**Kick-off: 30 L spraying quadcopter**

Contract spraying firms want a battery quadcopter for field crops. They fly it themselves, pay for every repair and lose the day's work when it is down. We plan 3,000 a year.

What they need:
- Carry 30 L of spray, and stay up at least 9 minutes on one pack after taking off full.
- Use the pack they already own: 51.8 V, 30 Ah, 12 kg, case 224 × 120 × 276 mm. It has two upright guide slots in its back, 152 mm apart, one with a 7 mm latch hole, and a plug that overhangs the back by 30 mm. It is changed without tools.
- Spray 7 L/min in total, with droplet size set from the handset in flight.
- Hold height over the crop and detect obstacles ahead.
- With rotors turning, stay inside a 3 × 3 m take-off spot.
- Fold without tools, propellers on, to 2.0 m long, 1.0 m wide and 1.1 m high, for a van.
- Weigh no more than 45 kg with the pack, for a two-person lift.
- Survive landing full at three times its weight, even if one side touches first.
- Fill from a can through an opening at least 80 mm across, with a strainer. The filler may lean on the covers with 200 N.
- Work from 0 to 40 °C, wet with pesticide and fertiliser for hours, in dust.
- Liquid fittings G1/4, so that any farm dealer can supply them.
- Let a propeller, a motor or an arm be replaced separately with hand tools.

Works cost is to stay under €3,500 without the pack.

We have machining, sheet-metal, welding, composites and electronics shops. Regular suppliers cover castings, forgings, extrusions, plastics and rubber of all kinds, springs, gears and coatings.

# The design

**From litres to newtons**

I budget 38.5 kg dry with the pack, so 68.5 kg at take-off. Each rotor then hovers at 68.5 × 9.81 / 4 = 168 N. For strength I use the brief's limit, 45 + 30 = 75 kg. A landing at three times weight is 2.2 kN. If one side touches first, each of its two feet takes 1.1 kN.

**Propellers as large as the spacing allows**

The rotors stand 1,584 mm apart across and 1,202 mm fore and aft, with 1,084 mm propellers. That covers 2.67 × 2.29 m and leaves 118 mm between neighbouring tips. Propellers of 1,200 mm would leave 2 mm. Propellers of 900 mm would be easier to stow, but hover power rises as the diameter falls: 9.8 kW × 1,084 / 900 = 11.8 kW. The 1,554 Wh pack would then last 7.9 minutes, too short.

**Arms that pass each other**

An arm is 661 mm from hinge to rotor and sits 478 mm above the ground. Folded down, it would hit the ground. Folded up, it would reach 1,139 mm before counting the motor, over the 1.1 m limit. Folded level, the front and rear arms would want the same place beside the frame.

So each hinge pin leans 20° about its arm. Over 119° of travel the front rotors rise to about 680 mm and the rear ones drop to about 275 mm, and the arms pass. A moulded TPU clip on the rail holds each folded arm.

**Holding an arm open**

The peak motor torque of 14 N m corresponds to 18 × 14 / 7.5 = 33.6 kg of thrust, or 330 N. At the hinge that is 330 × 0.661 = 218 N m.

- The tube is carbon, 50 mm outside and 46 inside. At the socket's mouth it sees 330 × 0.576 / 3,480 mm³ = 55 MPa.
- Because the pin leans, thrust tries to fold the front arms with 218 × sin 20° = 75 N m. The latch hook works at 62 mm, so it pulls 1.2 kN. That puts 31 MPa on the two shear planes of its 5 mm catch pin.
- The hook passes centre by 4°, and a sprung bolt keeps the lever shut.
- Thrust presses the rear arms against their stop screws.

The fold pin is hardened 420 stainless, 10 mm, in bronze bushes.

**Castings, because of the price**

Hinge roots, sockets, motor mounts and leg sockets each serve all four corners, so we need 12,000 of each a year. Milling them from solid needs no tool, but pays for chips on every piece. Die-cast A380, machined only at its fits, serves the cost aim better. It asks for draft, even walls and 0.3 mm of stock on machined faces.

The corner blocks are hollow castings in two hands. Each is drilled for a hinge leaning either way, so it fits at either end. They join two 30 × 70 × 2 mm 6063 rails to folded 3 mm 5052 boxes at nose and tail.

**Rotor drive**

Hovering full takes 7.5 × 17.1 / 18 = 7.1 N m per rotor. The bought 92 rpm/V motor kit is rated for 7.5 N m and peaks at 14. At 0.104 N m/A, hover takes 68 A of phase current from an 80 A controller. There is no gearbox to service. Two 6002 bearings carry the turned shaft and bell, and a screwed retainer passes the lift into the lower bearing.

**Blades**

We need 24,000 blades a year. Laid-up carbon would be stiffer, but the price points to one-shot moulding. Each blade pivots on an 8 mm shoulder screw, so it folds and straightens by its own pull. I estimate 6.6 kN at 3,800 rpm, which is 66 MPa in the screw's two shear planes.

The weak point is flutter. My estimate for warm, wet PA6-GF30 is only about 5% above peak speed. With a 15 mm bush in a 40 mm root, the notch beside the bush would also be near that material's limit. A thrown blade can kill, so the blades are moulded in PA6-CF30, a dearer carbon-filled grade that is stiffer and lighter, and the root has an 18 mm bush in 48 mm. At the same pull and thickness that takes 1 - 15 / 18 = 17% off the notch's stress. A whirl test, warm, wet and well above peak speed, must still settle the flutter, and a service life of starts and stops the notch.

**Tank and spray**

The tank is rotation-moulded HDPE with a 3.5 mm wall. Its shoulder rests on the rails and its belly hangs between them, ending in one funnel. All inserts sit in blind pockets, so no screw hole passes the wall below the liquid. Two bought 4 L/min diaphragm pumps feed the nozzles through a two-channel flow meter. Plain hose ends would save four fittings there, but no farm dealer could match them, so the meter has G1/4 ports and the same nipples as the pumps.

Pressure nozzles tie droplet size to flow and to the tip fitted. A spinning disc sets it by speed. Throwing 4 L/min off an 84 mm disc at 6,500 rpm takes 0.067 kg/s × 681 rad/s × 0.042² m² = 0.08 N m, the rating of its small motor. At 15,000 rpm the same torque throws 1.7 L/min. The discs hang under the rear rotors on stalks that tip 45° to pass the skids when folding.

**Landing gear**

Each side is one bent 6061 tube, 30 × 2 mm, with two rubber feet. At the leg's knee, 1.1 kN × 0.1 m / 1,155 mm³ gives 95 MPa. Moulded tees clamp two crossbars between the sides.

**Current, cables and wet weather**

Hover draws 9,800 / 51.8 = 189 A. The bought battery socket carries 300 A steadily and 500 A for 30 s; full throttle takes about 480 A. The pack slides down two guides and an index plunger locks it. Two copper bars feed eight single-pole plugs.

Leads between nose and tail run inside the rails. Each arm's leads pass through its hinge and tube, with 40 mm of slack for the fold. Spray hoses share the rear arms. Foam seals and grommets shut both electronics bays. The covers are vacuum-formed ASA, which suits this volume with cheap tools. The nose cover stands on four posts and is screwed from below, so no screw pierces its top.

**Assembly and repair**

The frame is joined first, then arms, landing gear, drives, nozzles, electronics, tank, covers and pack. Four M4 screws release a propeller. Four more from below release a motor, once its leads are unplugged. An arm comes off with its fold pin after its leads, and a rear arm's hose, are freed. The socket and the controller's saddle are bonded to the tube, so those three are replaced together.

**Check against the brief**

- 30 L: met; I estimate 34.9 L to the brim.
- 9 minutes: missed if the tank stays full, otherwise to be tested. Hovering full gives 1,554 / 9,800 h = 9.5 minutes with no reserve, and only about 9.1 at the 40.5 kg dry mass below. An empty pack drops the aircraft, so the flight controller is set to land it once 20% of the charge is left. That leaves 1,554 × 0.8 / 10,200 h = 7.3 minutes with a full tank, and 1.8 more in which to land. A trial with a cold, worn pack must show that this is enough. Spraying 7 L/min empties it in 4.3 minutes, so nine then take about (10.2 kW full × 4.3 + 4.5 kW empty × 4.7) / 60 = 1.1 kWh and leave 0.4 for the reserve, which takes 0.3; would the buyer count them that way?
- 7 L/min: to be tested; the pumps are rated for 8 in total.
- Droplet control: to be tested. Speed is adjustable in flight, but at 7 L/min the disc motors' rating stops at about 7,400 rpm, so the finest drops need less flow. If the buyer wants them at 7 L/min, the discs need stronger motors; we have to ask.
- Height and obstacles: two radars fitted; to be tested.
- Take-off spot: met, 2.67 × 2.29 m.
- Folded: size met, about 1.75 × 0.8 × 0.96 m with propellers on; no tools, met, as latches, stalks and clips work by hand; safe folding missed. The aircraft is near tipping half-folded, so it must be folded on level ground, rear arms first and with the pack still in, as its weight keeps the tail down. Nothing enforces that, so longer skids must spread the feet until any order is safe on field ground, with or without the pack; the spread has to be worked out, and the stalks must still pass.
- 45 kg: to be weighed. The budget is 38.5 kg, but the pieces add up to about 40.5 kg before cables. At that mass, climbs and gusts use the motors' peak rating until some liquid is gone. At 45 kg even hovering full would take 7.5 × 18.75 / 18 = 7.8 N m, over the rated 7.5, so their heating at 40 °C must be worked out and tested, or a larger kit fitted.
- Landing: to be tested by dropping, on the longer skids; 95 MPa at the present knee.
- Filling: met, 92 mm inside the strainer's mouth and 84 mm at its floor.
- 200 N on the covers: to be tested.
- Climate and chemicals: to be tested, with the blades the main doubt.
- Pack: fit met, with guides 152 mm apart, a 6 mm pin for the 7 mm latch hole and a change by hand. That it can give 189 A in hover and 480 A at full throttle isn't shown; the buyer must tell us its limits.
- G1/4 fittings: met at the tank, pumps and flow meter, missed at the nozzles. Their drip valves have M8 threads and must change to G1/4; such a valve doesn't fit beside the motor's plug in the stalk's 19 mm bore, so the stalk, its cone and the fork that holds it must grow.
- Separate repairs: met.
- Works cost: not costed; all pieces and labour must be added up against the €3,500. Castings, moulded blades and formed covers serve it.

The model that follows has neither the longer skids nor the G1/4 drip valves yet. The skids, the blades' tests, the reserve's trial, the motors' heating and the pack's current limits hold up its release for flight, the G1/4 valves, the costing and the buyer's answers on the nine minutes and the drops its release for sale.

design.py (build123d, millimetres) builds the pieces and their assembly, and ends with product, the parts list, where each made piece names the folder of its shop programs. Its other words: bodies: what moves as one, the first standing still; joins: how the copies of a body hold; joints: a tree, each at 0 in the pose drawn; stops: copies that meet at the end of a range; springs: their two ends; cables: drawn only; order: each copy with the way it comes from, and how far; show: about six seconds of the product at work; carries: the load of its use; yearly: how many are made in a year; spec: the ratings, loads, sizes and flows of such a product; drives: what moves each axis; tools: tool points with their payload. Part 1 of 4:

FILE: design.py
"""Folding four-rotor spraying drone, 30 L. The nose points to -y."""
import math
from functools import cache

from build123d import *


PITCH = {3: 0.5, 4: 0.7, 5: 0.8, 6: 1, 8: 1.25}  # ISO metric coarse threads
CLEAR = {3: 3.4, 4: 4.5, 5: 5.5, 6: 6.6}
X, Y, Z = Vector(1, 0, 0), Vector(0, 1, 0), Vector(0, 0, 1)
CUT, KEEP = Mode.SUBTRACT, Mode.INTERSECT
BOTH = (1, -1)


def polar(radius, angle, about=(0, 0)):
    return about[0] + radius * math.cos(math.radians(angle)), about[1] + radius * math.sin(math.radians(angle))


def four(x, y):
    return [(a * x, b * y) for a in BOTH for b in BOTH]


def paired(half):
    """Points on the +x side, and then their mirror images in the order that closes an outline."""
    return [*half, *((-p[0], *p[1:]) for p in reversed(half))]


def slope(length, angle):
    return length * math.tan(math.radians(angle))


def lobe(at, radius, first, last, lengths):
    """Corners of a rounded tip about a point, between two flanks that face the angles first and last."""
    half = (last - first) / 2
    return [polar(lengths[0], first - 90, polar(radius, first, at)), (*polar(radius / math.cos(math.radians(half)), first + half, at), radius), polar(lengths[1], last + 90, polar(radius, last, at))]


def level(z):
    return (0, 0, z), (1, 0, z), (0, 1, z)


def across(a, b):
    """A facet that runs along x, through two points (y, z)."""
    return (0, *a), (1, *a), (0, *b)


def lengthwise(a, b):
    """A facet that runs along y, through two points (x, z)."""
    return (a[0], 0, a[1]), (a[0], 1, a[1]), (b[0], 0, b[1])


def upright(a, b, z=0, draft=0):
    """A facet through two points (x, y) at height z, which leans to the left of the way from a to b."""
    lean = Z.cross(Vector(b) - Vector(a)).normalized() * math.tan(math.radians(draft))
    return (*a, z), (*b, z), tuple(Vector(*a, z) + (lean + Z) * 100)


# ---------------------------------------------------------------- sizes
# Skeleton
ROTOR_X, ROTOR_Y, ARM_Z, ARM_ANGLE, ARM_L = 792, 601, 478, 31.5, 661
HINGE_X, HINGE_Y = polar(-ARM_L, ARM_ANGLE, (ROTOR_X, ROTOR_Y))
HINGE_ROLL, FOLD, LEVER_SWING, BOLT_TRAVEL, BLADE_SWING, BLADE_STOW, STALK_SWING = 20, 119, 90, 4.5, 104, 85, 45
ARMS = {"front right": (1, -1, 47.2), "front left": (-1, -1, 133.6), "rear right": (1, 1, 130.6), "rear left": (-1, 1, 52.6)}  # side, end, propeller's angle
FRONT_ARMS, REAR_ARMS = list(ARMS)[:2], list(ARMS)[2:]
TUBE_D, TUBE_WALL, TUBE_L, TUBE_START, TUBE_SEAT = 50, 2, 697, 17, 50.1
TUBE_END = TUBE_START + TUBE_L - ARM_L

# Die castings
DRAFT, CORE_DRAFT, DEEP_DRAFT, STOCK, COVE = 1.5, 2.5, 1.3, 0.3, 0.8  # outside, in pockets, on long cores; machining stock; inside corners

# Fold: x along the arm from the pin, y toward the side that it folds to
PIN_Y, PIN_D, BUSH_D, BUSH_L, DOWEL_D = 13, 10, 14, 8, 5
DOWEL_OVER = 0.01  # ISO 2338 m6 in holes reamed H7, with retaining compound that seals the bore
PIN_GROUND, PIN_SEAT, PIN_HEAD_D, PIN_HEAD_H, PIN_KEY, PIN_KEY_L, PIN_FILLET = PIN_D - 0.03, 35.5, 15, 3.5, 6, 2.5, 0.5
ROOT_BACK, ROOT_FLOOR, ROOT_END, ROOT_OUT, ROOT_IN, ROOT_H, ROOT_GAP, ROOT_EDGE, ROOT_RIB, ROOT_BOSS = -38, -32, 47, -33, 26, 34, 29.5, 17, 2.3, 38.5
ROOT_LEDGE, ROOT_RIBS, HAUNCH, EAR_H, EAR_START = -6, [(185, 34), (232, 33), (290, 28)], (-11, -46), 22.5, 27  # the cheeks are milled from the mouth to the ledge
ROOT_SCREWS, CABLE_BORE = four(17, 17.5), 32
ROOT_PINS, ROOT_PIN_D, ROOT_PIN_L, ROOT_PIN_SEAT = [(-6, 31), (-6, -31)], 4, 10, 6  # they aim the rotor, and let the root on one way only
SOCKET_R, SOCKET_H, SOCKET_START, COLLAR, COLLAR_H, SOCKET_END, SOCKET_BORE, EYE_R = 28, ROOT_GAP - 0.1, 14, (48, 52.5), 34, 85, 38, 15
ROOT_WALL, STOP_SCREWS = -SOCKET_R - 0.6, [(31, 9), (31, -9)]  # the arm shuts on two screws, which set the latch's pull
SOCKET_PEG = (40, 0)  # screws through socket and tube
LEVER_AT, CATCH_AT, LUG_H, FORK_H, LEVER_H, LEVER_WALL, GRIP_H, CATCH_L = (43, -40.5), (58, -37), 12.3, 12.8, 17, 3, 7, 35
LEVER_BACK = [(LEVER_AT[1] - ROOT_OUT, -6.5), (9, -9.5), (39, -12), (63, -13.8), (104, -13.8)]  # from its pin: heel, knuckle, shoulder, waist, tip
PAST_CENTRE = 4  # degrees by which the hook passes its tightest place
BOLT_RAMP, BOLT_RAMP_ANGLE, WAVE_GAP = 4, 37, 0.8  # a ramp pushes the bolt back as the lever shuts; a wave washer keeps the lever where it is put
WAVE_T = 0.5  # DIN 137: it stands 1 high when free and is pressed to its gap, but is drawn without its wave
BOLT_Y, BOLT_D, BOLT_X, BUTTON_X, BUTTON_D, SPRING_L, BOLT_HOUSE = 1, 5, (39, 76.5), 73.5, 3, 10, (64.5, 91.5)
BOLT_REST, BOLT_REST_W = (44, 47.5), 6  # a rest inside the lever carries the bolt's tip while it climbs the ramp
SPRING_D, SPRING_WIRE = 4.5, 0.45

# Frame
RAIL_X, RAIL_W, RAIL_H, RAIL_WALL, RAIL_R, RAIL_END = 195, 30, 70, 2, 3, 186
FRAME_TOP, FRAME_LOW, CORNER_LOW = ARM_Z + RAIL_H / 2, ARM_Z - RAIL_H / 2, 432
RAIL_IN, RAIL_OUT = RAIL_X - RAIL_W / 2, RAIL_X + RAIL_W / 2
TENON_L, TENON_PLAY, TENON_WALL, TENON_LEAD = 32, 0.15, 7, 0.8
TENON_W, TENON_H = RAIL_W / 2 - RAIL_WALL - TENON_PLAY, RAIL_H / 2 - RAIL_WALL - TENON_PLAY  # from its middle
CORNER_OUT, CORNER_IN, CORNER_WALL, CORNER_PLATE, CORNER_THREAD, CORNER_BOSS = 213, 140, 4, 6, 8, 15  # the corner block is a shell, open toward the tank
RAIL_SCREWS = [(RAIL_END - 16 + y, ARM_Z + z) for y, z in four(8, 22)]
RAIL_SLOT_Y, RAIL_SLOT = 126, (46, 24)
SHEET, BEND_R, BOX_Y, BOX_X, BOX_LIP = 3, 3, 262, 172, 282  # frame boxes
FLOOR_Z = FRAME_LOW + SHEET
NOSE_FLOOR = [(BOX_X, 250), (BOX_X, 348, 8), (162, 366, 4), (60, 366, 8), (60, 385, 4)]
TAIL_FLOOR = [(BOX_X, 250), (BOX_X, 345, 5), (99, 372, 8), (70, 372, 4), (64, 366, 4)]
SEAL_T, SEAL_X, SEAL_IN = 6, 153, 0.5  # closed-cell foam shuts each bay; it is drawn free, and the cover presses its edge in by 1.5
EDGE_BREAK = 0.3  # under the boxes' floors, where a hand lifts the aircraft
BOX_SCREWS = [(156 + x, ARM_Z + z) for x, z in four(8, 23) + four(8, 11)]
WINDOW_X, WINDOW = 120.5, (33, 42, 5)
SIGNAL_LANES, FEED_LANE, POWER_LANES = [(111, 463), (118, 463), (125, 463)], (109.5, 473), (492, 482)  # where cables pass the windows' membranes
DECK_Z, DECK_POST = FRAME_TOP + SHEET, FRAME_TOP - FLOOR_Z
GROMMET_D, DECK_HOLES, FLOOR_HOLES = 14, [(24, -346), (72, -346), (-84, -346)], [(-10, -332), (-62, -332)]
CLIP_Y, CLIP_T, CLIP_WALL, CLIP_RIB, CLIP_SEAT = 106, 20, 4, 3.6, (40.8, 50.2)
CLIP_SCREWS, RIVET_NUT_D, RIVET_HEAD, LIMITER_D, LIMITER_FLANGE = (-10, 10), 6, 0.5, 6, 1

# Landing gear
LEG_D, LEG_WALL, LEG_BEND, SKID_X, SKID_Z, LEG_SPLAY = 30, 2, 68, 254, 28, 0.171
LEG_TOP_Y, KNEE, SKID_PATH = 251, (316, 139), [(290, SKID_Z), (163, SKID_Z), (88, 86)]
FOOT_Y, FOOT_D, FOOT_L, FOOT_BORE = 216, 56, 44, 29.2
LEG_SOCKET_D, LEG_SOCKET_BORE, LEG_STOP, LEG_SOCKET_L, LEG_BOLT = 36, LEG_D + 0.3, 11, 56, 42
LEG_SCREWS, LEG_SEAT = [(16, 24), (16, -24)], 7
BAR_D, BAR_WALL, BAR_Z, BAR_SHORT = 20, 1.5, 207, 20
TEE_WALL, TEE_GAP, TEE_L, TEE_REACH, TEE_FLANGE, TEE_BOLT, TEE_BOSS = 3, 0.3, 62, 60, 4.5, 51, 14
TEE_SCREWS = [(29, 19.5), (23, -21)]

# Drive: x along the arm from the rotor's axis, z from the tube's axis
MOUNT_R, MOUNT_TOP, MOUNT_DECK, CLAMP_W, KEEL_Z, MOUNT_SLIT, CLAMP_SCREWS = 28, 31, 46, 12.5, -41, 4, [(47.5, -34), (-42, -31)]
MOUNT_PEGS, HOSE_HOLE, MOUNT_EAR, MOUNT_RIBS, MOUNT_WINDOW, SOLE = (-9, 9), 18, 4, (-32, -5, 5, 32), (19.5, 28.5, -8, 21), (30.5, 18, 3.5)  # sole: half length, half width, thickness
BASE_SCREWS, HOLDER_SCREWS, HUB_SCREWS = four(12, 36.5), four(22, 8), four(9, 18.5)
BASE_R, BASE_TOP, PILOT_D, PILOT_H, TOWER_D, LEAD_SLOT = 57, 37, 38, 1.5, 44, 16
SHAFT_D, BEARING_D, BEARING_W, BEARING_Z = 15, 32, 9, (37, 55)  # 6002
STATOR_D, STATOR_Z, STATOR_H, TEETH, MAGNETS = 111, 41, 18, 36, 42
MOTOR_D, YOKE_BORE, YOKE_Z, VENT_TOP, BELL_EDGE, BELL_TOP, VENTS, VENT_R = 122, 117, (38, 63.5), 68, 71, 76, 18, 8
BELL_LOW, SPIGOT_D, SPIGOT_H, RETAINER_T = BEARING_Z[1] + BEARING_W, 20, 3, 3
RETAINER_SCREWS = paired([(4, 0)])  # off the axis, so that neither sense of turning undoes them
YOKE_SEAT, YOKE_PRESS, YOKE_PINS, YOKE_PIN_D, VENT_H, VENT_CUT = 4, 0.08, 3, 2, 3.5, 5.8  # the bell's unbroken spigot in the magnet ring
YOKE_PIN_Z, END_FLOAT = YOKE_Z[1] - YOKE_SEAT / 2, 0.1
HUB_NUT, HUB_BAR, HUB_END, HUB_W, HUB_GAP, HUB_PLATE, HUB_STRAP, HUB_WALL, WASHER_D, WASHER_T = 7, 16.5, 17, 49, 12.3, 6, 19, 3, 26, 1
BLADE_Z = BELL_TOP + HUB_BAR + HUB_GAP / 2
SADDLE_X, SADDLE_L, SADDLE_BAND, SADDLE_TOP, SADDLE_PEG, LEAD_HOLE = -146, 60, 28, 27, -16, (34, 18)
ESC_SCREWS, ESC_X, ESC_W, ESC_TOP, ESC_SEAT = four(24, 19), (-200, -86), 50, 58, 38.5
PHASE_Y, PHASE_Z, PHASE_PLUG = (-5.2, 0, 5.2), 34, 10

# Nozzle: z from the tube's axis
STALK_D, STALK_WALL, STALK_Z, STALK_PEG, STALK_PIVOT = 22, 1.5, (-146, -58), -139, -64
STALK_MITRE = 35  # its top slopes, so that the rim stays out of the hose's way as it tips
HOLDER_Z, HOLDER_L, HOLDER_W, HOLDER_GAP, HOLDER_WEB, FRICTION_T, VALVE_L = -76, 17.5, 18, 12.5, 4, 2, 22
CONE_Z, NOZZLE_D, RING_D, RING_T, SLEEVE_Z = (-168, -132), 44, 48, 3, (-212, -170.5)
FEED_X, CHANNEL_X, WIRE_X, CONE_SCREW_Y, CONE_SEAT = 4.3, 17.5, -5, 17.7, -164
SPIN_MOTOR_D, SPIN_MOTOR_L, SPIN_SHAFT, SPIN_SCREW_Y = 28, 38, 5, 8
SHROUD_D, SHROUD_H, SHROUD_WALL, DISC_D, DISC_Z, DISC_TEETH, SHROUD_RIBS = 88, 13, 2, 84, (-234, -222), 30, 48

# Power and sensors
BATTERY_X, BATTERY_Y, BATTERY_Z, PLUG_Z = 112, (116, 236), (280, 556), 528
GUIDE_X, GUIDE_Z, GUIDE_SCREWS, GUIDE_STEM, GUIDE_HEAD, GUIDE_FACE = 76, (390, 510), (462, 490), 9, 14, BATTERY_Y[1] - 10
GUIDE_TAPER, FUNNEL, FUNNEL_L = 18, 6, 24  # the pack's slots gather the guides from this far aside
PLUNGER_D, PLUNGER_PITCH, PLUNGER_PIN, PLUNGER_TRAVEL, PLUNGER_THREAD, PLUNGER_Z = 12, 1.5, 6, 6, 20, 402  # index plunger that locks the pack
INLET_W, INLET_SCREWS, INLET_LEADS = 40, [(x, ARM_Z + 4 + z) for x, z in four(33, 14)], (13, 490)  # battery socket
BUS_Y, BUS_T, BUS_H, BUS_L, BUS_Z, BUS_POST_X, BUS_PLUGS = 331, 4, 16, 280, (500, 474), 86, (114, 130)
FUSE_X, FUSE_WAYS, FUSE_T, FUSE_PLUG = 50, (-14, 0, 14), 18, 6  # fuse block
POST_W, POST_T, POST_RIB, PLUG_D, PLUG_L = 14, 14, 10, 12, 34
BOARD_AT, BOARD_L, BOARD_W, BOARD_T, BOARD_POST = (0, 299, FLOOR_Z + 12), 140, 58, 1.6, 12
BOARD_SCREWS, BOARD_PLUGS, BOARD_FEED = paired([(52, -14), (52, 24)]), (-21, -5, 14), (FUSE_X + FUSE_WAYS[0], -6)
BOARD_PEGS = [(2, 67.3, BOARD_PLUGS[0]), (3, 65.4, BOARD_PLUGS[1]), *((3, 65.4, BOARD_PLUGS[2] + s * 2.35) for s in BOTH)]  # d, x, y: the pegs of JST XA and Micro-Fit 3.0 sockets
RADAR_Y, RADAR_Z, RADAR_W, RADAR_T, CAMERA_Z = -356, 363, 67, 24, 317
RADAR_SCREWS, CAMERA_SCREWS, BRACKET_SCREWS = four(15, 22), [(8, 0), (-8, 0)], [(36, -336), (-36, -336)]
ALTIMETER_X, ALTIMETER_CLAMP, CLAMP_T, CLAMP_FOOT, CLAMP_SCREW_Y, CLAMP_PINCH = -101, 41, 8, -17, 17, 18
ALTIMETER_SCREWS, ALTIMETER_L = four(26, 22), 66
MODULES = {"Flight controller": (0, -296, DECK_Z, 72, 48, 18), "Radio": (-104, -304, DECK_Z, 66, 46, 20), "RTK receiver": (104, -298, DECK_Z, 50, 34, 16),
           "CAN hub": (0, -294, FLOOR_Z, 76, 36, 24), "Power module": (78, -312, FLOOR_Z, 36, 34, 24)}  # x, y, z, length, width, height
GNSS_AT, GNSS_SCREWS = (-8, -346, DECK_Z), paired([(12, 0)])
POWER_D, MAIN_D, SIGNAL_D, PHASE_D, HOSE_D, SUCTION_D = 6.5, 12, 4, 5, 8, 12

# Tank: a shoulder that lies on the rails, a belly between them and a sump
TANK_WALL, TANK_EDGE, TANK_BLEND = 3.5, 8, 3
SHOULDER_Z, TANK_TOP, BELLY_X, BELLY_Z, SUMP_Z = 523, 618, 170, 281, 222
SUMP_X, SUMP_Y, SUMP_L, SUMP_SLOPE = 110, -58, 114, 45  # the floor of the funnel: half width, middle, length
SHOULDER = [level(SHOULDER_Z), level(TANK_TOP), across((-100, TANK_TOP), (-192, 599)), across((-192, 599), (-218, 540)), across((-218, 0), (-218, 1)),
            across((112, 0), (112, 1)), across((112, 598), (100, TANK_TOP)), lengthwise((207, 0), (207, 1)), lengthwise((207, 576), (176, TANK_TOP)),
            upright((207, -138), (170, -186)), upright((207, 80), (162, 112)), ((207, 80, 576), (162, 112, 598), (176, 76, TANK_TOP)),
            ((170, -183, 580), (115, -197, 587), (84, -216, 545)), ((181, -126, 609), (207, -138, 574), (170, -184, 580)), ((181, -126, 609), (170, -183, 582), (119, -192, 598))]
BELLY = [level(SUMP_Z), level(560), lengthwise((BELLY_X, 0), (BELLY_X, 1)), lengthwise((BELLY_X, 345), (150, BELLY_Z)), lengthwise((150, BELLY_Z), (SUMP_X, SUMP_Z)), across((-176, 0), (-176, 1)), across((99, 0), (99, 1)),
         across((SUMP_Y + SUMP_L / 2, SUMP_Z), polar(100, SUMP_SLOPE, (SUMP_Y + SUMP_L / 2, SUMP_Z))),
         upright((BELLY_X, -160), (156, -176)), upright((BELLY_X, 86), (152, 99))]
BREAST = [level(BELLY_Z - 30), level(555), across((-192, 0), (-192, 1)), across((-150, 0), (-150, 1)), upright((62, -192), (90, -176)), lengthwise((110, 0), (110, 1))]
FILL_AT = Pos(147, -55, 667) * Rot(0, 14, 0)  # the lips of the three necks
VENT_AT = Pos(-76, -36, 644)
OUTLET_AT = Pos(-78, -55, SUMP_Z - 19) * Rot(180, 0, 0)
FILL_D, VENT_D, OUTLET_D, NECK_LIP, NECK_EDGE, LIP_STOCK = 126, 64, 59, 15, 3.5, 0.4
NECK_PITCH, NECK_TURNS, NECK_THREAD, THREAD_TOP, THREAD_CREST, THREAD_FLANK = 5, 2, 2.8, -4.6, 1.5, 15
THREAD_PLAY, GROOVE_FLOOR, GROOVE_TOP, CAP_RELIEF = 0.8, 2, THREAD_TOP + NECK_PITCH + 0.4, 1.5 * NECK_PITCH  # the play takes 1% of scatter in the necks
NECKS = [(FILL_AT, FILL_D), (VENT_AT, VENT_D), (OUTLET_AT, OUTLET_D)]
SKIRTS = (17.5, 22, 16.5)  # how far each cap reaches over its neck
POCKET_D, POCKET_L, POCKET_R = 9, 10.5, 3  # blind pockets, moulded over pins: the wall stays closed behind each insert
INSERT_L, INSERT_COLLAR = 9, 4
TANK_PIN_D, TANK_PIN_L, TANK_BUSH_D = 6, 16, 11  # the tank's pins float in rubber bushes in the rails
TANK_SCREWS, TANK_PADS = [(-60, 500), (60, 500)], (-100, 45)  # y, z; y
PUMP_X, PUMP_REACH, PLATE_Z = 87.5, 134, 274  # a bracket's shelf, over its pump's axis; y points to the funnel
PUMP_PLATES = [Pos(side * PUMP_X, SUMP_Y + end * PUMP_REACH, PLATE_Z) * Rot(0, 0, 90 + 90 * end) for side, end in ((1, -1), (-1, 1), (1, 1))]
PLATE_T, PLATE_W, PLATE_FRONT, PLATE_FLANGE, PLATE_SCREWS, PUMP_Z, PUMP_D = 3, 89, -24, 52, [(x - 8, y + 28) for x, y in four(26, 14)], -49, 62
PLATE_BEND = Pos(0, PUMP_REACH - SUMP_L / 2 - slope(PLATE_Z - SUMP_Z, 90 - SUMP_SLOPE) - INSERT_COLLAR / math.sin(math.radians(SUMP_SLOPE))) * Rot(-SUMP_SLOPE, 0, 0)
SIDE_INSERTS = [Location(Plane((s * BELLY_X, y, z), z_dir=X * s)) for s in BOTH for y, z in TANK_SCREWS]
FLOOR_INSERTS = [plate * PLATE_BEND * Pos(x, y, INSERT_COLLAR) * Rot(180, 0, 0) for plate in PUMP_PLATES for x, y in PLATE_SCREWS]
PUMP_SCREWS = [(17 + x, y - 6) for x, y in four(17, 9)]
PUMP_INLET, PUMP_OUTLET = (-PUMP_X, 17, PUMP_Z - 10.5), (-55, 25, PUMP_Z - 13)
METER_PORTS, METER_Y, METER_Z = (-15, 17), (26, -14), PUMP_Z - 13  # flow meter
CAP_WALL, CAP_LEDGE, GASKET_T, GASKET_W, BREATHER_D = 2.6, 2, 3, 11, 5
CAP_BEAD = (7, 1.5, 0.45)  # from the thread's crest, width, height: a hand can press this narrow bead into the gasket
PORT_D, PORT_PITCH, PORT_L, PORT_SEAT = 13.16, 1.337, 7, 10  # G1/4
FITTING_D, FITTING_BORE, FITTING_H, FITTING_L, NIPPLE_L = 14, 8.4, 31, 22, 16  # outlet elbow, suction tee and the straight nipples of the pumps and flow meter

# Covers
COVER_WALL, COVER_EDGE, COVER_DRAFT, COVER_Z, NOSE_TOP, RIDGE_TOP, TAIL_TOP, VALLEY_TOP = 2, 8, 3, 441, 560, 583, 536, 515
NOSE_EDGE, NOSE_BLEND, NOSE_RIM, BAY_CORNER = 15, 10, 5, 36
NOSE = [level(390), level(NOSE_TOP), upright((0, -372), (1, -372), COVER_Z, COVER_DRAFT), upright((166, -372), (208, -290), COVER_Z, COVER_DRAFT), upright((208, 0), (208, 1), COVER_Z, COVER_DRAFT),
        across((-150, 0), (-150, 1)), across((-367, 537), (-354, NOSE_TOP)), lengthwise((204, 524), (177, NOSE_TOP)), ((162, -367, 539), (204, -288, 525), (149, -354, NOSE_TOP))]
NOSE_BAY = [(240, -100), (240, -211), (152, -204, 22), (122, -231, BAY_CORNER)]  # the back wall at the cover's foot, from beside an ear to the middle
RIDGE = [level(360), across((-243, RIDGE_TOP), (-383, 579)), across((-440, 0), (-440, 1)), across((-120, 0), (-120, 1)), upright((66, 0), (66, 1), COVER_Z, 5.5)]
RIDGE_FRONT = Plane((0, -391, COVER_Z), z_dir=(0, *polar(1, -COVER_DRAFT)))
NOSE_BOSS, BOSS_D, MARK_D, MARK_H = (163, -263, 571), 31, 2, 0.3  # seats for two further antennas, each with a blind centre mark
NOSE_MARKS = paired([NOSE_BOSS, (104, -337, NOSE_TOP), (104, -250, NOSE_TOP)])
NOSE_POSTS, DECK_SCREWS = paired([(104, -336), (143, -289)]), paired([(105, -273), (128, -338)])  # the cover stands on posts, screwed from under the floor
POST_D, STUD_HEAD, STUD_HEAD_T, STUD_L = 8, 16, 1, 6
COVER_POST = NOSE_TOP - COVER_WALL - STUD_HEAD_T - FLOOR_Z
NOSE_SLOT = (6, 12)
NOSE_NOTCH, NOTCH_R = (296, 524), 3  # behind this distance and under this height the cover is cut away for the frame
TAIL = [level(400), level(VALLEY_TOP), upright((1, 372), (0, 372), COVER_Z, COVER_DRAFT), upright((0, 230), (1, 230), COVER_Z, COVER_DRAFT), lengthwise((100, 0), (100, 1))]
TAIL_WING = [level(390), level(TAIL_TOP), upright((0, 214), (1, 214), COVER_Z, COVER_DRAFT), upright((208, 0), (208, 1), COVER_Z, COVER_DRAFT), upright((208, 304), (182, 348), COVER_Z, COVER_DRAFT),
             upright((182, 348), (100, 378), COVER_Z, COVER_DRAFT), upright((1, 378), (0, 378), COVER_Z, COVER_DRAFT), lengthwise((72, VALLEY_TOP), (94, TAIL_TOP)), upright((60, 1), (60, 0), COVER_Z, COVER_DRAFT), lengthwise((204, 520), (172, TAIL_TOP))]
TAIL_BAY = [level(380), level(620), upright((0, 233), (1, 233), COVER_Z, COVER_DRAFT), upright((136, 233), (158, 228), COVER_Z, COVER_DRAFT), upright((158, 228), (168, 204), COVER_Z, COVER_DRAFT), across((180, 0), (180, 1))]
TAIL_BEAD = (62, 284, 306, 2.5)  # behind the battery's plug: half width, from, to, height
TAIL_SCREWS = paired([(61, 274), (61, 348)])
BATTERY_NOTCH = [(118, 200), (118, 241, 5.5), (57, 241, 5.5), (57, 269, 5.5)]

# Blade: radius, leading edge, trailing edge, thickness, thickness at the edges, camber in per cent, pitch angle.
# The solid section is full and thickest just behind a quarter of its chord, to resist twist and flutter; a whirl test must still settle the flutter
BLADE = [(52, 16, -16, 6, 4.5, 0, 0), (87, 23.5, -27.5, 6.2, 2.8, 1, 4), (122, 28.5, -44.5, 6.2, 1.3, 3, 9), (157, 29.5, -51.5, 6.2, 1, 4, 10.8), (192, 30, -48.5, 6.2, 1, 4, 10.6), (227, 30.5, -44.5, 6.2, 1, 4, 10.2),
         (262, 30.5, -40.5, 6.2, 1, 4, 9.8), (297, 30.5, -36.5, 6.2, 1, 4, 9.4), (332, 30.5, -32.5, 6.2, 1, 4, 9), (367, 29.5, -28.5, 6.1, 1, 4, 8.6), (402, 28, -24.5, 5.7, 1, 4, 8.2),
         (437, 25, -20.5, 5, 1, 4, 7.7), (472, 21, -16.5, 4.1, 1, 4, 7.2), (507, 15, -12.5, 3, 1, 4, 6.6), (542, 8, -8.5, 1.9, 1, 4, 6)]
BLADE_PIVOT, BLADE_ROOT_T, BLADE_ROOT_R, DAMPER_T = 42, HUB_GAP - 2.3, 24, 1.5
BLADE_BOLT, BLADE_BOLT_L, BLADE_BOLT_SINK, BLADE_BUSH_D, BLADE_COLLAR_D, BLADE_COLLAR_T = 8, 25, 2.8, 18, 39, 1.5


# ---------------------------------------------------------------- features
def outline(corners, plane=Plane.XY):
    """A sketch through corners (x, y) or (x, y, radius)."""
    if sum(a[0] * b[1] - a[1] * b[0] for a, b in zip(corners, [*corners[1:], corners[0]])) < 0:
        corners = corners[::-1]
    with BuildSketch(plane) as sketch:
        with BuildLine():
            Polyline(*[c[:2] for c in corners], close=True)
        make_face()
        for x, y, radius in (c for c in corners if len(c) > 2 and c[2]):
            fillet(sketch.vertices().sort_by_distance((x, y, 0))[0], radius)
    return sketch.sketch


def prism(corners, start, end, plane=Plane.XY, mode=Mode.ADD, taper=0):
    """Extrudes an outline from start to end along the plane's normal."""
    face = outline(corners).face()
    solid = extrude(face if end > start else -face, amount=abs(end - start), taper=taper, mode=Mode.PRIVATE)
    add(plane.offset(start) * solid, mode=mode)


def tapered(corners, start, end, plane=Plane.XY, mode=Mode.ADD, angle=DRAFT):
    """Extrudes an outline from start to end, and drafts its sides."""
    with BuildPart() as lump:
        prism(corners, start, end)
        draft(lump.faces().sort_by(Axis.Z)[1:-1], Plane((0, 0, start), z_dir=Z * (end - start)), angle)
    add(plane * lump.part, mode=mode)


def drawn(corners, half, plane=Plane.XY, mode=Mode.ADD, angle=DRAFT):
    """Extrudes an outline both ways from a parting plane, with draft."""
    with BuildPart() as lump:
        tapered(corners, 0, half, angle=angle)
        mirror(about=Plane.XY)
    add(plane * lump.part, mode=mode)


def oblong(x0, x1, y0, y1, radius=0):
    return [(x0, y0, radius), (x1, y0, radius), (x1, y1, radius), (x0, y1, radius)]


def coves(part, where=lambda p: True):
    """Rounds the sharp inside corners of the piece being built."""
    faces = {}
    for face in part.faces():
        for edge in face.edges():
            faces.setdefault(edge, []).append(face)

    def inside(edge):
        at = edge @ 0.5
        a, b = (face.normal_at(at) for face in faces[edge])
        return where(at) and a.get_angle(b) > 25 and part.part.solid().is_inside(at + (a - b).normalized() * 0.05)

    fillet([edge for edge in faces if len(faces[edge]) == 2 and inside(edge)], COVE)


def brick(x0, x1, y0, y1, z0, z1, radius=0, mode=Mode.ADD):
    prism(oblong(x0, x1, y0, y1, radius), z0, z1, mode=mode)


def rod(d, at, way, length, mode=Mode.ADD):
    with Locations(Plane(at, z_dir=way)):
        Cylinder(d / 2, length, align=(Align.CENTER, Align.CENTER, Align.MIN), mode=mode)


def hole(d, at, way, depth):
    rod(d, at, way, depth, CUT)


def tapped(d, at, way, depth):
    """A blind thread, drilled three pitches deeper."""
    hole(d, at, way, depth)
    hole(d - PITCH[d], at, way, depth + 3 * PITCH[d])


def slot(length, width, at, along, way, depth, mode=CUT):
    with BuildSketch(Plane(at, x_dir=along, z_dir=way)) as sketch:
        SlotOverall(length, width)
    extrude(sketch.sketch, amount=depth, mode=mode)


def hexagon(flats, z0, z1, mode=Mode.ADD):
    prism([polar(flats / math.sqrt(3), 60 * k) for k in range(6)], z0, z1, mode=mode)


def spun(profile, at=Location(), mode=Mode.ADD):
    """Revolves a profile of (radius, z) about z."""
    plane = Plane(at * Plane.XZ.location)
    revolve(outline(profile, plane), Axis(plane.origin, plane.y_dir), mode=mode)


def faceted(facets, middle, radius, inset=0):
    """A body with rounded edges, inside facets of three points each and their mirror images across x = 0; inset shrinks it all round."""
    with BuildPart() as core:
        with Locations(middle):
            Box(900, 900, 900)
        for points in facets:
            for side in BOTH:
                a, b, c = (Vector(side * x, y, z) for x, y, z in points)
                normal = (b - a).cross(c - a).normalized()
                normal *= math.copysign(1, normal.dot(Vector(middle) - a))
                if side > 0 or abs(normal.X) > 1e-6 and not middle[0]:
                    split(bisect_by=Plane(a + normal * radius, z_dir=normal))
        offset(amount=radius - inset, kind=Kind.ARC)
    return core.part


def blend(part, lump, radius, mode=Mode.ADD):
    """Adds a lump to the piece being built, or cuts it away, and rounds the seam."""
    before = part.part
    add(lump, mode=mode)
    fillet(new_edges(before, lump, combined=part.part), radius)


# ---------------------------------------------------------------- tank, covers, blades
def round_lump(at, profile):
    with BuildPart() as lump:
        spun(profile, at * Rot(0, 0, 180))
    return lump.part


def thread_turns(tip, width, top, turns):
    """Right-hand turns of a trapezoid whose narrow side lies outward, at the radius tip; the first ends at the height top."""
    low, depth = top - NECK_PITCH, NECK_THREAD + 0.6
    half = [(width / 2, 0), (width / 2 + depth * math.tan(math.radians(THREAD_FLANK)), depth)]
    section = outline([(tip - inward, low + up) for up, inward in paired(half)], Plane.XZ)
    turn = sweep(section, Edge.make_helix(NECK_PITCH, NECK_PITCH, tip, center=(0, 0, low)), is_frenet=True, mode=Mode.PRIVATE)
    return [Pos(0, 0, -k * NECK_PITCH) * turn for k in range(turns)]


@cache
def tank_body(inset=0):
    """The tank as it leaves the mould, or with an inset the room inside it."""
    t, seam, lip, top = inset, TANK_BLEND + inset, NECK_EDGE - 0.6 * inset, LIP_STOCK - inset
    with BuildPart() as tank:
        add(faceted(BELLY, (0, -40, 420), TANK_EDGE, t))
        blend(tank, faceted(BREAST, (0, -170, 420), TANK_EDGE, t), seam)
        funnel = Plane((0, SUMP_Y - SUMP_L / 2, SUMP_Z), z_dir=(0, *polar(1, 90 - SUMP_SLOPE)))
        split(bisect_by=funnel.offset(t))
        fillet(tank.faces().filter_by(funnel).edges(), TANK_EDGE - 1 - t)
        blend(tank, faceted(SHOULDER, (0, -40, 570), TANK_EDGE, t), seam)
        fill, *others = (d / 2 - NECK_THREAD - t for _, d in NECKS)
        blend(tank, round_lump(FILL_AT, [(0, top), (fill, top, lip), (fill, -19 - t, 2 + 0.8 * t), (68.5 - t, -19 - t, 6 - 0.85 * t), (73 - t, -95), (0, -95)]), seam)
        for (at, _), r in zip(NECKS[1:], others):
            blend(tank, round_lump(at, [(0, top), (r, top, lip), (r, -40), (0, -40)]), seam)
        for at, d in [] if inset else NECKS:
            for turn in thread_turns(d / 2, THREAD_CREST, THREAD_TOP, NECK_TURNS):
                add(at * turn)
        r = POCKET_D / 2 + t
        pocket = round_lump(Location(), [(0, 1), (r + 1.2 * t, 1), (r, -1.4 * t), (r, -POCKET_L - t, POCKET_R + t), (0, -POCKET_L - t)])
        with Locations(SIDE_INSERTS + FLOOR_INSERTS):
            add(pocket, mode=CUT)
    return tank.part


def make_tank():
    with BuildPart() as tank:
        add(tank_body())
        add(tank_body(TANK_WALL), mode=CUT)
        for at, d in NECKS:
            spun([(0, -TANK_WALL - 1), (d / 2 - NECK_LIP, -TANK_WALL - 1), (d / 2 - NECK_LIP, 0), (d / 2, 0), (d / 2, 1), (0, 1)], at, CUT)
    return tank.part


@cache
def nose_body(inset=0):
    t = inset
    with BuildPart() as ridge:
        add(faceted(RIDGE, (0, -300, 500), NOSE_EDGE, t))
        split(bisect_by=RIDGE_FRONT.offset(t))
        fillet(ridge.faces().sort_by(Axis.Y)[0].edges(), NOSE_RIM - t)
    with BuildPart() as bay:
        with BuildSketch(Plane.XY.offset(COVER_Z - 20)):
            add(outline(paired(NOSE_BAY)))
            offset(amount=t, kind=Kind.INTERSECTION)
        extrude(amount=180)
        draft(bay.faces().sort_by(Axis.Z)[1:-1], Plane((0, 0, COVER_Z)), -COVER_DRAFT)
    with BuildPart() as nose:
        add(faceted(NOSE, (0, -300, 500), NOSE_EDGE, t))
        blend(nose, ridge.part, NOSE_BLEND + t)
        for at in paired([NOSE_BOSS]):
            blend(nose, round_lump(Pos(at) * Rot(0, 0, 90), [(0, -t), (BOSS_D / 2 - 0.8 * t, -t, 4.5 - t), (BOSS_D / 2 + 8 - t, -35), (0, -35)]), 4 + t)
        split(bisect_by=Plane.XY.offset(COVER_Z - 15))
        blend(nose, bay.part, NOSE_RIM - t, CUT)
    return nose.part


def make_nose_cover():
    with BuildPart() as cover:
        add(nose_body())
        add(nose_body(COVER_WALL), mode=CUT)
        split(bisect_by=Plane.XY.offset(COVER_Z))
        y, z = NOSE_NOTCH
        prism([(-y, 400), (-y, z, NOTCH_R), (-190, z), (-190, 400)], -220, 220, Plane.YZ, CUT)
        for at in NOSE_MARKS:
            spun([(0, 0), (MARK_D / 2, 0), (MARK_D / 2, -MARK_H), (0, -MARK_H - 0.3 * MARK_D)], Pos(at), CUT)
        slot(2 * NOSE_SLOT[1], NOSE_SLOT[0], (0, -400, COVER_Z), Z, Y, 20)
    return cover.part


@cache
def tail_body(inset=0):
    t, (half, front, back, high) = inset, TAIL_BEAD
    with BuildPart() as wing:
        add(faceted(TAIL_WING, (140, 290, 480), COVER_EDGE, t))
        blend(wing, faceted(TAIL_BAY, (0, 205, 500), COVER_EDGE, -t), 3 - t, CUT)
    with BuildPart() as tail:
        add(faceted(TAIL, (0, 300, 480), COVER_EDGE, t))
        add(wing.part)
        mirror(wing.part, Plane.YZ)
        prism(paired([(half - 0.4 * t, front + 0.4 * t, 4), (half - 0.4 * t, back - 0.4 * t, 14 - 0.4 * t)]), VALLEY_TOP - t, VALLEY_TOP + high - t, taper=45)
    return tail.part


def make_rear_cover():
    with BuildPart() as cover:
        add(tail_body())
        add(tail_body(COVER_WALL), mode=CUT)
        split(bisect_by=Plane.XY.offset(COVER_Z))
        prism(paired(BATTERY_NOTCH), 400, 560, mode=CUT)
        y, z = NOSE_NOTCH
        for s in BOTH:
            prism([(y, 400), (y, z, NOTCH_R), (190, z), (190, 400)], s * 110, s * 220, Plane.YZ, CUT)
        for x, y in TAIL_SCREWS:
            hole(CLEAR[3], (x, y, TAIL_TOP), -Z, 30)
    return cover.part


def blade_line(row, share, side):
    """A point of a blade section, share of the chord behind the leading edge: on top (side 1), underneath (-1) or between (0)."""
    radius, lead, trail, thick, edge, camber, angle = row
    y = lead + (trail - lead) * share
    swell = math.sin(math.pi * share ** 0.55) ** 0.8
    arch = camber / 100 * (lead - trail) * (math.sin(math.pi * share ** 0.7) - 0.7)  # each section's centroid lies near the line of the pull
    return Vector(radius - BLADE_PIVOT, y, y * math.tan(math.radians(angle)) + arch + side * (edge + (thick - edge) * swell) / 2)


def make_blade_bush():
    """The root is moulded round it; its collar keys it in, spreads the pull and parts the root into two even walls."""
    r, h, bore = BLADE_BUSH_D / 2, BLADE_ROOT_T / 2, BLADE_BOLT / 2 + 0.025
    rim, t = BLADE_COLLAR_D / 2, BLADE_COLLAR_T / 2
    with BuildPart() as bush:
        spun([(bore, -h), (r, -h), (r, -t - 0.5), (r + 0.5, -t), (rim, -t), (rim, t), (r + 0.5, t), (r, t + 0.5), (r, h), (bore, h)])
    return bush.part


@cache
def blade_body():
    shares = (0, 0.02, 0.08, 0.2, 0.38, 0.6, 0.8, 1)
    sections = []
    for row in BLADE:
        top, under = ([blade_line(row, share, side) for share in shares] for side in BOTH)
        curves = [Edge.make_spline(points, parameters=[share ** 0.7 for share in shares]) for points in (top, under)]
        sections.append(Face(Wire([curves[0], Edge.make_line(top[-1], under[-1]), curves[1], Edge.make_line(under[0], top[0])])))
    with BuildPart() as part:
        r, h = BLADE_ROOT_R, BLADE_ROOT_T / 2
        spun([(0, -h), (r - 0.12, -h, 0.8), (r, 0), (r - 0.12, h, 0.8), (0, h)], Rot(0, 0, 90))
        loft(sections)
    return part.part


@cache
def make_blade_ccw():
    with BuildPart() as part:
        add(blade_body())
        add(make_blade_bush(), mode=CUT)
        hole(BLADE_BOLT + 1, (0, 0, -10), Z, 20)
    return part.part


def make_blade_cw():
    # two of the four propellers are of the other hand, or the aircraft could not hold its heading
    with BuildPart() as part:
        mirror(make_blade_ccw(), Plane.XZ)
    return part.part


def cap_shell(d, skirt, wall=CAP_WALL):
    """The blank of a screw cap over a neck of diameter d, whose lip is z = 0."""
    bore, r, top, (inside, wide, high) = d / 2 + THREAD_PLAY - NECK_THREAD, d / 2 + wall, GASKET_T + CAP_WALL, CAP_BEAD
    bead = [(d / 2 - inside - x, GASKET_T - z) for x, z in paired([(wide / 2 + high, 0), (wide / 2, high)])]
    spun([(0, GASKET_T), *bead, (bore - 0.15, GASKET_T), (bore + 0.1, 2 - skirt), (bore + NECK_THREAD + 0.1, -skirt), (r + 0.7, -skirt), (r + 0.3, top, 2), (0, top)])
    return top


def cap_thread(d, skirt):
    """A chamfered relief under the gasket's seat, and a groove whose lower flank bears on the neck's thread."""
    floor, top, low, run_out = d / 2 + THREAD_PLAY, GASKET_T - CAP_LEDGE, GASKET_T - CAP_RELIEF, NECK_THREAD + 1
    spun([(0, top), (floor, top), (floor, low), (floor - run_out, low - run_out), (0, low - run_out)], mode=CUT)
    for turn in thread_turns(floor - 0.02, GROOVE_FLOOR, GROOVE_TOP, math.ceil((skirt + 3) / NECK_PITCH)):
        add(turn, mode=CUT)


def grip_ribs(count, inner, outer, width, low, top):
    lean = (top - low) * math.tan(math.radians(1))
    ends = [outline([(inner + t, t - width / 2), (outer - t, t - width / 2, 1), (outer - t, width / 2 - t, 1), (inner + t, width / 2 - t)], Plane.XY.offset(z)) for z, t in ((low, 0), (top, lean))]
    rib = loft(ends, mode=Mode.PRIVATE)
    with PolarLocations(0, count, 180 / count):
        add(rib)


def make_fill_cap(machined=True):
    low = -SKIRTS[0]
    with BuildPart() as cap:
        top = cap_shell(FILL_D, SKIRTS[0], 1.9)
        spun([(59, top - 1), (59.4, top + 1.2), (62.6, top + 1.2), (63, top - 1)])
        spun([(65, low), (70, low), (69.8, low + 2), (65, low + 2)])
        grip_ribs(12, 64, 66.6, 15, low, top - 1)
        for s in BOTH:
            prism([(s * 14, -58.5), (s * 16.5, -58.5), (s * 16.5, 58.5), (s * 14, 58.5)], top - 1, top + 1.1, taper=5)
        prism([(-9, -71.5), (9, -71.5), (9, -68.5), (-9, -68.5)], low, -2, taper=1.5)
        spun([(0, top - 1), (9, top - 1), (8, top + 1.4), (0, top + 1.4)])
        for x, y in four(3.2, 3.2):
            spun([(0, top), (1.4, top), (1.6, top + 2), (0, top + 2)], Pos(x, y), CUT)
        if machined:
            cap_thread(FILL_D, SKIRTS[0])
    return cap.part


def make_vent_cap(machined=True):
    low = -SKIRTS[1]
    with BuildPart() as cap:
        top = cap_shell(VENT_D, SKIRTS[1])
        spun([(34, low), (38.5, low), (38.3, low + 2.5), (34, low + 2.5)])
        grip_ribs(8, 33.4, 37.8, 3.6, low, top - 0.5)
        hole(BREATHER_D, (0, 0, 0), Z, 10)
        if machined:
            cap_thread(VENT_D, SKIRTS[1])
    return cap.part


def make_outlet_cap(machined=True):
    with BuildPart() as cap:
        top = cap_shell(OUTLET_D, SKIRTS[2])
        grip_ribs(8, 30.9, 34.8, 3.4, -SKIRTS[2], top - 0.5)
        spun([(0, top - 1), (10, top - 1), (9.7, PORT_SEAT), (0, PORT_SEAT)])
        spun([(0, 0), (5.7, 0), (5.5, PORT_SEAT - 2), (0, PORT_SEAT - 2)], mode=CUT)
        if machined:
            hole(PORT_D, (0, 0, 0), Z, 20)
            cap_thread(OUTLET_D, SKIRTS[2])
    return cap.part


def ring(bore, outside, height, lead_in=0):
    with BuildPart() as part:
        rod(outside, (0, 0, 0), Z, height)
        if lead_in:
            chamfer(part.edges().filter_by(GeomType.CIRCLE), lead_in)
        hole(bore, (0, 0, 0), Z, height)
    return part.part


def gasket(neck):
    return ring(neck - 3 - 2 * GASKET_W, neck + 2 * (THREAD_PLAY - NECK_THREAD) - 0.2, GASKET_T)


def make_fill_gasket():
    return gasket(FILL_D)


def make_vent_gasket():
    return gasket(VENT_D)


def make_outlet_gasket():
    return gasket(OUTLET_D)


def make_pump_plate():
    """A shelf, with a flange that lies along the funnel."""
    knee, on_flange = PLATE_BEND.position.Y, lambda z: tuple((PLATE_BEND * Pos(0, PLATE_FLANGE, z)).position)[1:]
    with BuildPart() as plate:
        prism([(PLATE_FRONT, 0), (knee, 0, BEND_R + PLATE_T), on_flange(0), on_flange(-PLATE_T), (knee - slope(PLATE_T, SUMP_SLOPE / 2), -PLATE_T, BEND_R), (PLATE_FRONT, -PLATE_T)], -PLATE_W / 2, PLATE_W / 2, Plane.YZ)
        fillet(plate.edges().filter_by(GeomType.LINE).filter_by(lambda e: abs(e.length - PLATE_T) < 0.01), 4)
        for x, y in PLATE_SCREWS:
            hole(CLEAR[6], (PLATE_BEND * Pos(x, y)).position, toward(PLATE_BEND, -Z), PLATE_T)  # wide, for the scatter of the inserts
        for x, y in PUMP_SCREWS:
            hole(CLEAR[4], (x, y, 0), -Z, PLATE_T)
    return plate.part


# ---------------------------------------------------------------- frame
def arm_place(side, end):
    return Pos(side * ROTOR_X, end * ROTOR_Y, ARM_Z) * Rot(0, 0, end * (90 - side * (90 - ARM_ANGLE)))


def fold_plane(side, end, roll=HINGE_ROLL):
    c, s = polar(1, ARM_ANGLE)
    along, (flat, rise) = Vector(side * c, end * s), polar(1, roll)
    toward = Vector(side * s, -end * c) * flat - Z * end * rise
    return Plane((side * HINGE_X, end * HINGE_Y, ARM_Z), x_dir=along, z_dir=along.cross(toward))


def corner_face():
    """The face that takes a hinge root: x along it toward the frame box, y up from the floor, z along the arm."""
    return Plane(polar(ROOT_BACK, ARM_ANGLE, (HINGE_X, HINGE_Y)), x_dir=polar(1, ARM_ANGLE + 90), z_dir=polar(1, ARM_ANGLE))


def corner_front(face, side, back):
    """The two corners at which the root's face, moved out by face, meets the block's side and its back."""
    at = corner_face().offset(face).origin
    return [(side, at.Y - slope(side - at.X, 90 - ARM_ANGLE)), (at.X - slope(back - at.Y, ARM_ANGLE), back)]


def corner_holes(places):
    """It is drilled for a root rolled either way, so that it serves at both ends; two pins then fix the roll."""
    return [fold_plane(1, 1, s * HINGE_ROLL).from_local_coords((ROOT_BACK, y, z)) for s in BOTH for y, z in places]

def tenon_flank():
    """The tenon's outer side as cast, with a bevel that the die can leave."""
    x = RAIL_X + TENON_W + STOCK
    return [(x, RAIL_END - TENON_L), (x, RAIL_END - 3.5), (CORNER_OUT, RAIL_END)]


def leg_cores():
    with BuildPart() as pins:
        for x, y in LEG_SCREWS:
            spun([(0, 50), (2.3, 50), (2.3, 1), (1.7, -CORNER_THREAD), (0, -CORNER_THREAD)], leg_seat(1, 1).location * Pos(x, y))
    return pins.part


@cache
def corner_casting():
    face, wall, tip, step = corner_face(), RAIL_X + TENON_W - TENON_WALL, RAIL_END - TENON_L, -33
    low, top, tenon = ARM_Z - TENON_H + CORNER_WALL, ARM_Z + TENON_H - CORNER_WALL, TENON_H + STOCK + slope(56, 0.8)
    side, back = corner_front(-CORNER_PLATE, CORNER_OUT - CORNER_WALL, BOX_Y - CORNER_THREAD)
    with BuildPart() as room:
        prism([(wall, 120), (wall, RAIL_END, 3), (side[0], RAIL_END + 6.5, 3), (*side, 3), (*back, 2), (100, back[1]), (100, 120)], 400, 540)
        tapered([(-90, low), (step + CORNER_WALL, low, 2), (step + CORNER_WALL, CORNER_LOW + CORNER_WALL, 2), (70, CORNER_LOW + CORNER_WALL), (70, top), (-90, top)], 1 - CORNER_PLATE, -70, face, KEEP, -DEEP_DRAFT)
        for x, y in LEG_SCREWS:
            at = face.to_local_coords(leg_seat(1, 1).from_local_coords((x, y, 0)))
            tapered(oblong(at.X - 6, at.X + 6, 420, CORNER_LOW + CORNER_THREAD - 0.2, 2), at.Z - 6, 0, face, CUT, -DRAFT)
        for at in corner_holes(ROOT_SCREWS):
            spun([(0, 0), (6, 0), (5.4, -CORNER_BOSS), (0, -CORNER_BOSS)], Plane(at, z_dir=face.z_dir).location, CUT)
            x, z, _ = face.to_local_coords(at)
            rib = oblong(x - 2.5, x + 2.5, z, 3 * z - 2 * ARM_Z) if abs(x) < abs(z - ARM_Z) else oblong(x, 2 * x, z - 2, z + 2)
            tapered(rib, 3 - CORNER_BOSS, 0, face, CUT, -3)
    with BuildPart() as stub:
        prism([(RAIL_X - TENON_W - STOCK, RAIL_END), (RAIL_X - TENON_W - STOCK, tip), *tenon_flank()], 400, 540)
        tapered(oblong(-90, 0, ARM_Z - tenon, ARM_Z + tenon), 0, -70, face, KEEP, 0.8)
    with BuildPart() as block:
        prism([(RAIL_IN, RAIL_END), (CORNER_OUT, RAIL_END), *corner_front(STOCK, CORNER_OUT, BOX_Y), (CORNER_IN, BOX_Y), (CORNER_IN, 243, 6), (168, 243, 9), (RAIL_IN, 223, 9)], 400, 540)
        tapered([(-90, FRAME_LOW), (step, FRAME_LOW, 2), (step, CORNER_LOW - 0.9, 2), (70, CORNER_LOW - 0.9), (70, FRAME_TOP), (-90, FRAME_TOP)], STOCK, -70, face, KEEP, 0.8)
        add(stub.part)
        add(room.part, mode=CUT)
        add(leg_cores(), mode=CUT)
        spun([(0, 1), (CABLE_BORE / 2, 1), (CABLE_BORE / 2 + 0.5, -CORNER_PLATE - 1), (0, -CORNER_PLATE - 1)], face.location * Pos(0, ARM_Z), CUT)
        for at in corner_holes(ROOT_SCREWS):
            spun([(0, 1), (1.6, 1), (2.3, -CORNER_BOSS), (0, -CORNER_BOSS)], Plane(at, z_dir=face.z_dir).location, CUT)
    return block.part


def tenon_section():
    return oblong(RAIL_X - TENON_W, RAIL_X + TENON_W, ARM_Z - TENON_H, ARM_Z + TENON_H, 2)


@cache
def make_corner_block_a():
    """Joins a rail, a frame box, an arm and a leg."""
    face, tip = corner_face(), RAIL_END - TENON_L
    with BuildPart() as chips:
        brick(RAIL_IN, CORNER_OUT + 1, tip, RAIL_END, FRAME_LOW, FRAME_TOP)
        prism(tenon_section(), -RAIL_END, -tip - TENON_LEAD, Plane.XZ, CUT)
        tapered(tenon_section(), -tip - TENON_LEAD, -tip, Plane.XZ, CUT, 45)
    with BuildPart() as block:
        add(corner_casting())
        split(bisect_by=-face)
        split(bisect_by=Plane.XY.offset(CORNER_LOW))
        add(chips.part, mode=CUT)
        for d, places, depth in ((6, ROOT_SCREWS, CORNER_BOSS), (ROOT_PIN_D, ROOT_PINS, ROOT_PIN_SEAT + 1)):
            for at in corner_holes(places):
                hole(d, at, -face.z_dir, depth)
        for y, z in RAIL_SCREWS:
            hole(5, (RAIL_X + TENON_W, y, z), -X, TENON_WALL)
        for x, z in BOX_SCREWS:
            hole(6, (x, BOX_Y, z), -Y, CORNER_THREAD)
        for x, y in LEG_SCREWS:
            at, deep = leg_seat(1, 1).from_local_coords((x, y, 0)), CORNER_THREAD + 5.9
            hole(6, at, Z, CORNER_THREAD + 2)
            spun([(0, 0), (2.5, 0), (2.5, deep), (0, deep + 1.5)], Pos(at), CUT)
    return block.part


def make_corner_block_b():
    with BuildPart() as block:
        mirror(make_corner_block_a(), Plane.YZ)
    return block.part


def make_side_rail():
    with BuildPart() as rail:
        with BuildSketch(Plane.XZ):
            RectangleRounded(RAIL_W, RAIL_H, RAIL_R)
            RectangleRounded(RAIL_W - 2 * RAIL_WALL, RAIL_H - 2 * RAIL_WALL, RAIL_R - RAIL_WALL, mode=CUT)
        extrude(amount=RAIL_END, both=True)
        for s in BOTH:
            slot(*RAIL_SLOT, (-RAIL_W / 2, s * RAIL_SLOT_Y, 0), Y, X, 5)
            slot(24, 11, (0, s * RAIL_SLOT_Y, RAIL_H / 2), Y, -Z, 5)
            for y, z in RAIL_SCREWS:
                hole(CLEAR[5], (RAIL_W / 2, s * y, z - ARM_Z), -X, 5)
            for z in CLIP_SCREWS:
                hole(RIVET_NUT_D, (RAIL_W / 2, s * CLIP_Y, z), -X, 5)
        for y, z in TANK_SCREWS:
            hole(TANK_BUSH_D, (RAIL_W / 2, y, z - ARM_Z), -X, RAIL_W)
    return rail.part


def frame_box(floor):
    """A channel across the frame, open toward +y, with a window for the cables at each end."""
    outer = BEND_R + SHEET
    prism([(400, FRAME_LOW), (BOX_Y, FRAME_LOW, outer), (BOX_Y, FRAME_TOP, outer), (BOX_LIP, FRAME_TOP), (BOX_LIP, FRAME_TOP - SHEET),
           (BOX_Y + SHEET, FRAME_TOP - SHEET, BEND_R), (BOX_Y + SHEET, FLOOR_Z, BEND_R), (400, FLOOR_Z)], -BOX_X, BOX_X, Plane.YZ)
    prism(paired(floor), FRAME_LOW, FRAME_TOP, mode=KEEP)
    with BuildSketch(Plane.XZ.offset(-BOX_Y)) as windows, Locations(paired([(WINDOW_X, ARM_Z)])):
        RectangleRounded(*WINDOW)
    extrude(windows.sketch, amount=-SHEET, mode=CUT)
    for x, z in paired(BOX_SCREWS):
        hole(CLEAR[6], (x, BOX_Y, z), Y, SHEET)


def module_screws(name):
    x, y, z, length = MODULES[name][:4]
    return [(x + s * (length / 2 + 4), y, z) for s in BOTH]


def make_front_frame_box():
    with BuildPart() as box:
        frame_box(NOSE_FLOOR)
        for x, y in DECK_SCREWS:
            if -y < BOX_LIP:
                hole(3, (x, -y, FRAME_TOP), -Z, SHEET)
            else:
                hole(CLEAR[3], (x, -y, FLOOR_Z), -Z, SHEET)
        for d, places in ((GROMMET_D, FLOOR_HOLES), (CLEAR[4], BRACKET_SCREWS + NOSE_POSTS), (3, module_screws("CAN hub") + module_screws("Power module"))):
            for x, y, *_ in places:
                hole(d, (-x, -y, FLOOR_Z), -Z, SHEET)
    return box.part


def make_rear_frame_box():
    with BuildPart() as box:
        frame_box(TAIL_FLOOR)
        for x, y in TAIL_SCREWS:
            if y < BOX_LIP:
                hole(3, (x, y, FRAME_TOP), -Z, SHEET)
            else:
                hole(CLEAR[3], (x, y, FLOOR_Z), -Z, SHEET)
        for x, y in BOARD_SCREWS:
            hole(3, (x, BOARD_AT[1] + y, FLOOR_Z), -Z, SHEET)
        for s in BOTH:
            hole(CLEAR[4], (s * BUS_POST_X, BUS_Y + BUS_T + POST_T / 2, FLOOR_Z), -Z, SHEET)
            for z in GUIDE_SCREWS:
                hole(CLEAR[6], (s * GUIDE_X, BOX_Y, z), Y, SHEET)
        for x, z in INLET_SCREWS:
            hole(CLEAR[4], (x, BOX_Y, z), Y, SHEET)
        slot(46, 18, (0, BOX_Y, INLET_LEADS[1]), X, Y, SHEET)
    return box.part


def floor_seal(outer, inner):
    """Lies on the floor's margin and stands out against the cover's skirt. Both edges run from the end to the middle."""
    return paired(outer) + paired(inner)[::-1]


def end_seal(cover):
    """Shuts an end of the channel. cover: its edge along the cover, as (y, z) from the floor up."""
    web, lip = BOX_Y + SHEET, FRAME_TOP - SHEET
    return [(BOX_Y, FRAME_TOP), (BOX_LIP, FRAME_TOP), (BOX_LIP, lip), (web, lip, BEND_R), (web, FLOOR_Z, BEND_R), *cover]


def seal_corners(name):
    nose, boss, ridge, tail = (z - SEAL_IN for z in (NOSE_TOP, NOSE_BOSS[2], RIDGE_TOP - 1, TAIL_TOP))
    return {
        "Nose floor seal": floor_seal([(SEAL_X, 371.1), (64.7, 371.1, 10), (64.7, 390.1, 4.5)], [(SEAL_X, 357), (51, 357, 4), (51, 376, 4)]),
        "Rear floor seal": floor_seal([(SEAL_X, 357.6), (99.8, 377.1, 7.5), (65, 377.1, 4), (61, 371.1)], [(SEAL_X, 343), (110, 358, 8)]),
        "Nose end seal": end_seal([(371.1, FLOOR_Z), (365.4, 538, 10), (346, 552.8, 20), (307.5, nose), (277.3, nose, 4), (274.6, boss, 4), (BOX_Y, boss)]),
        "Rear end seal": end_seal([(355.6, FLOOR_Z), (350.6, tail, 8), (BOX_Y, tail)]),
        "Nose top seal": paired([(SEAL_X, DECK_Z), (SEAL_X, boss), (148.6, boss, 4), (146, nose, 4), (54.1, nose, 9.5), (52, ridge, 14)]),
        "Rear top seal": [(70.7, FRAME_TOP), (SEAL_X, FRAME_TOP), (SEAL_X, tail), (94.2, tail, 7.5)],
    }[name]


def make_seal(name):
    with BuildPart() as seal:
        prism(seal_corners(name), -SEAL_T / 2, SEAL_T / 2)
    return seal.part


def make_deck():
    # the shelf for the flight electronics
    with BuildPart() as deck:
        prism(paired([(152, -BOX_Y, 5), (152, -326, 8), (125, -358, 8)]), 0, SHEET)
        threads = [p for name, size in MODULES.items() if size[2] == DECK_Z for p in module_screws(name)]
        for d, places in ((CLEAR[3], DECK_SCREWS + [(GNSS_AT[0] + x, GNSS_AT[1]) for x, _ in GNSS_SCREWS]), (POST_D + 2, NOSE_POSTS), (GROMMET_D, DECK_HOLES), (3, threads)):
            for x, y, *_ in places:
                hole(d, (x, y, 0), Z, SHEET)
    return deck.part


def post(length, screw):
    with BuildPart() as part:
        rod(POST_D, (0, 0, 0), Z, length)
        chamfer(part.edges().filter_by(GeomType.CIRCLE), 0.4)
        tapped(screw, (0, 0, 0), Z, 8)
        tapped(screw, (0, 0, length), -Z, 8)
    return part.part


def make_deck_post():
    return post(DECK_POST, 3)


def make_cover_post():
    return post(COVER_POST, 4)
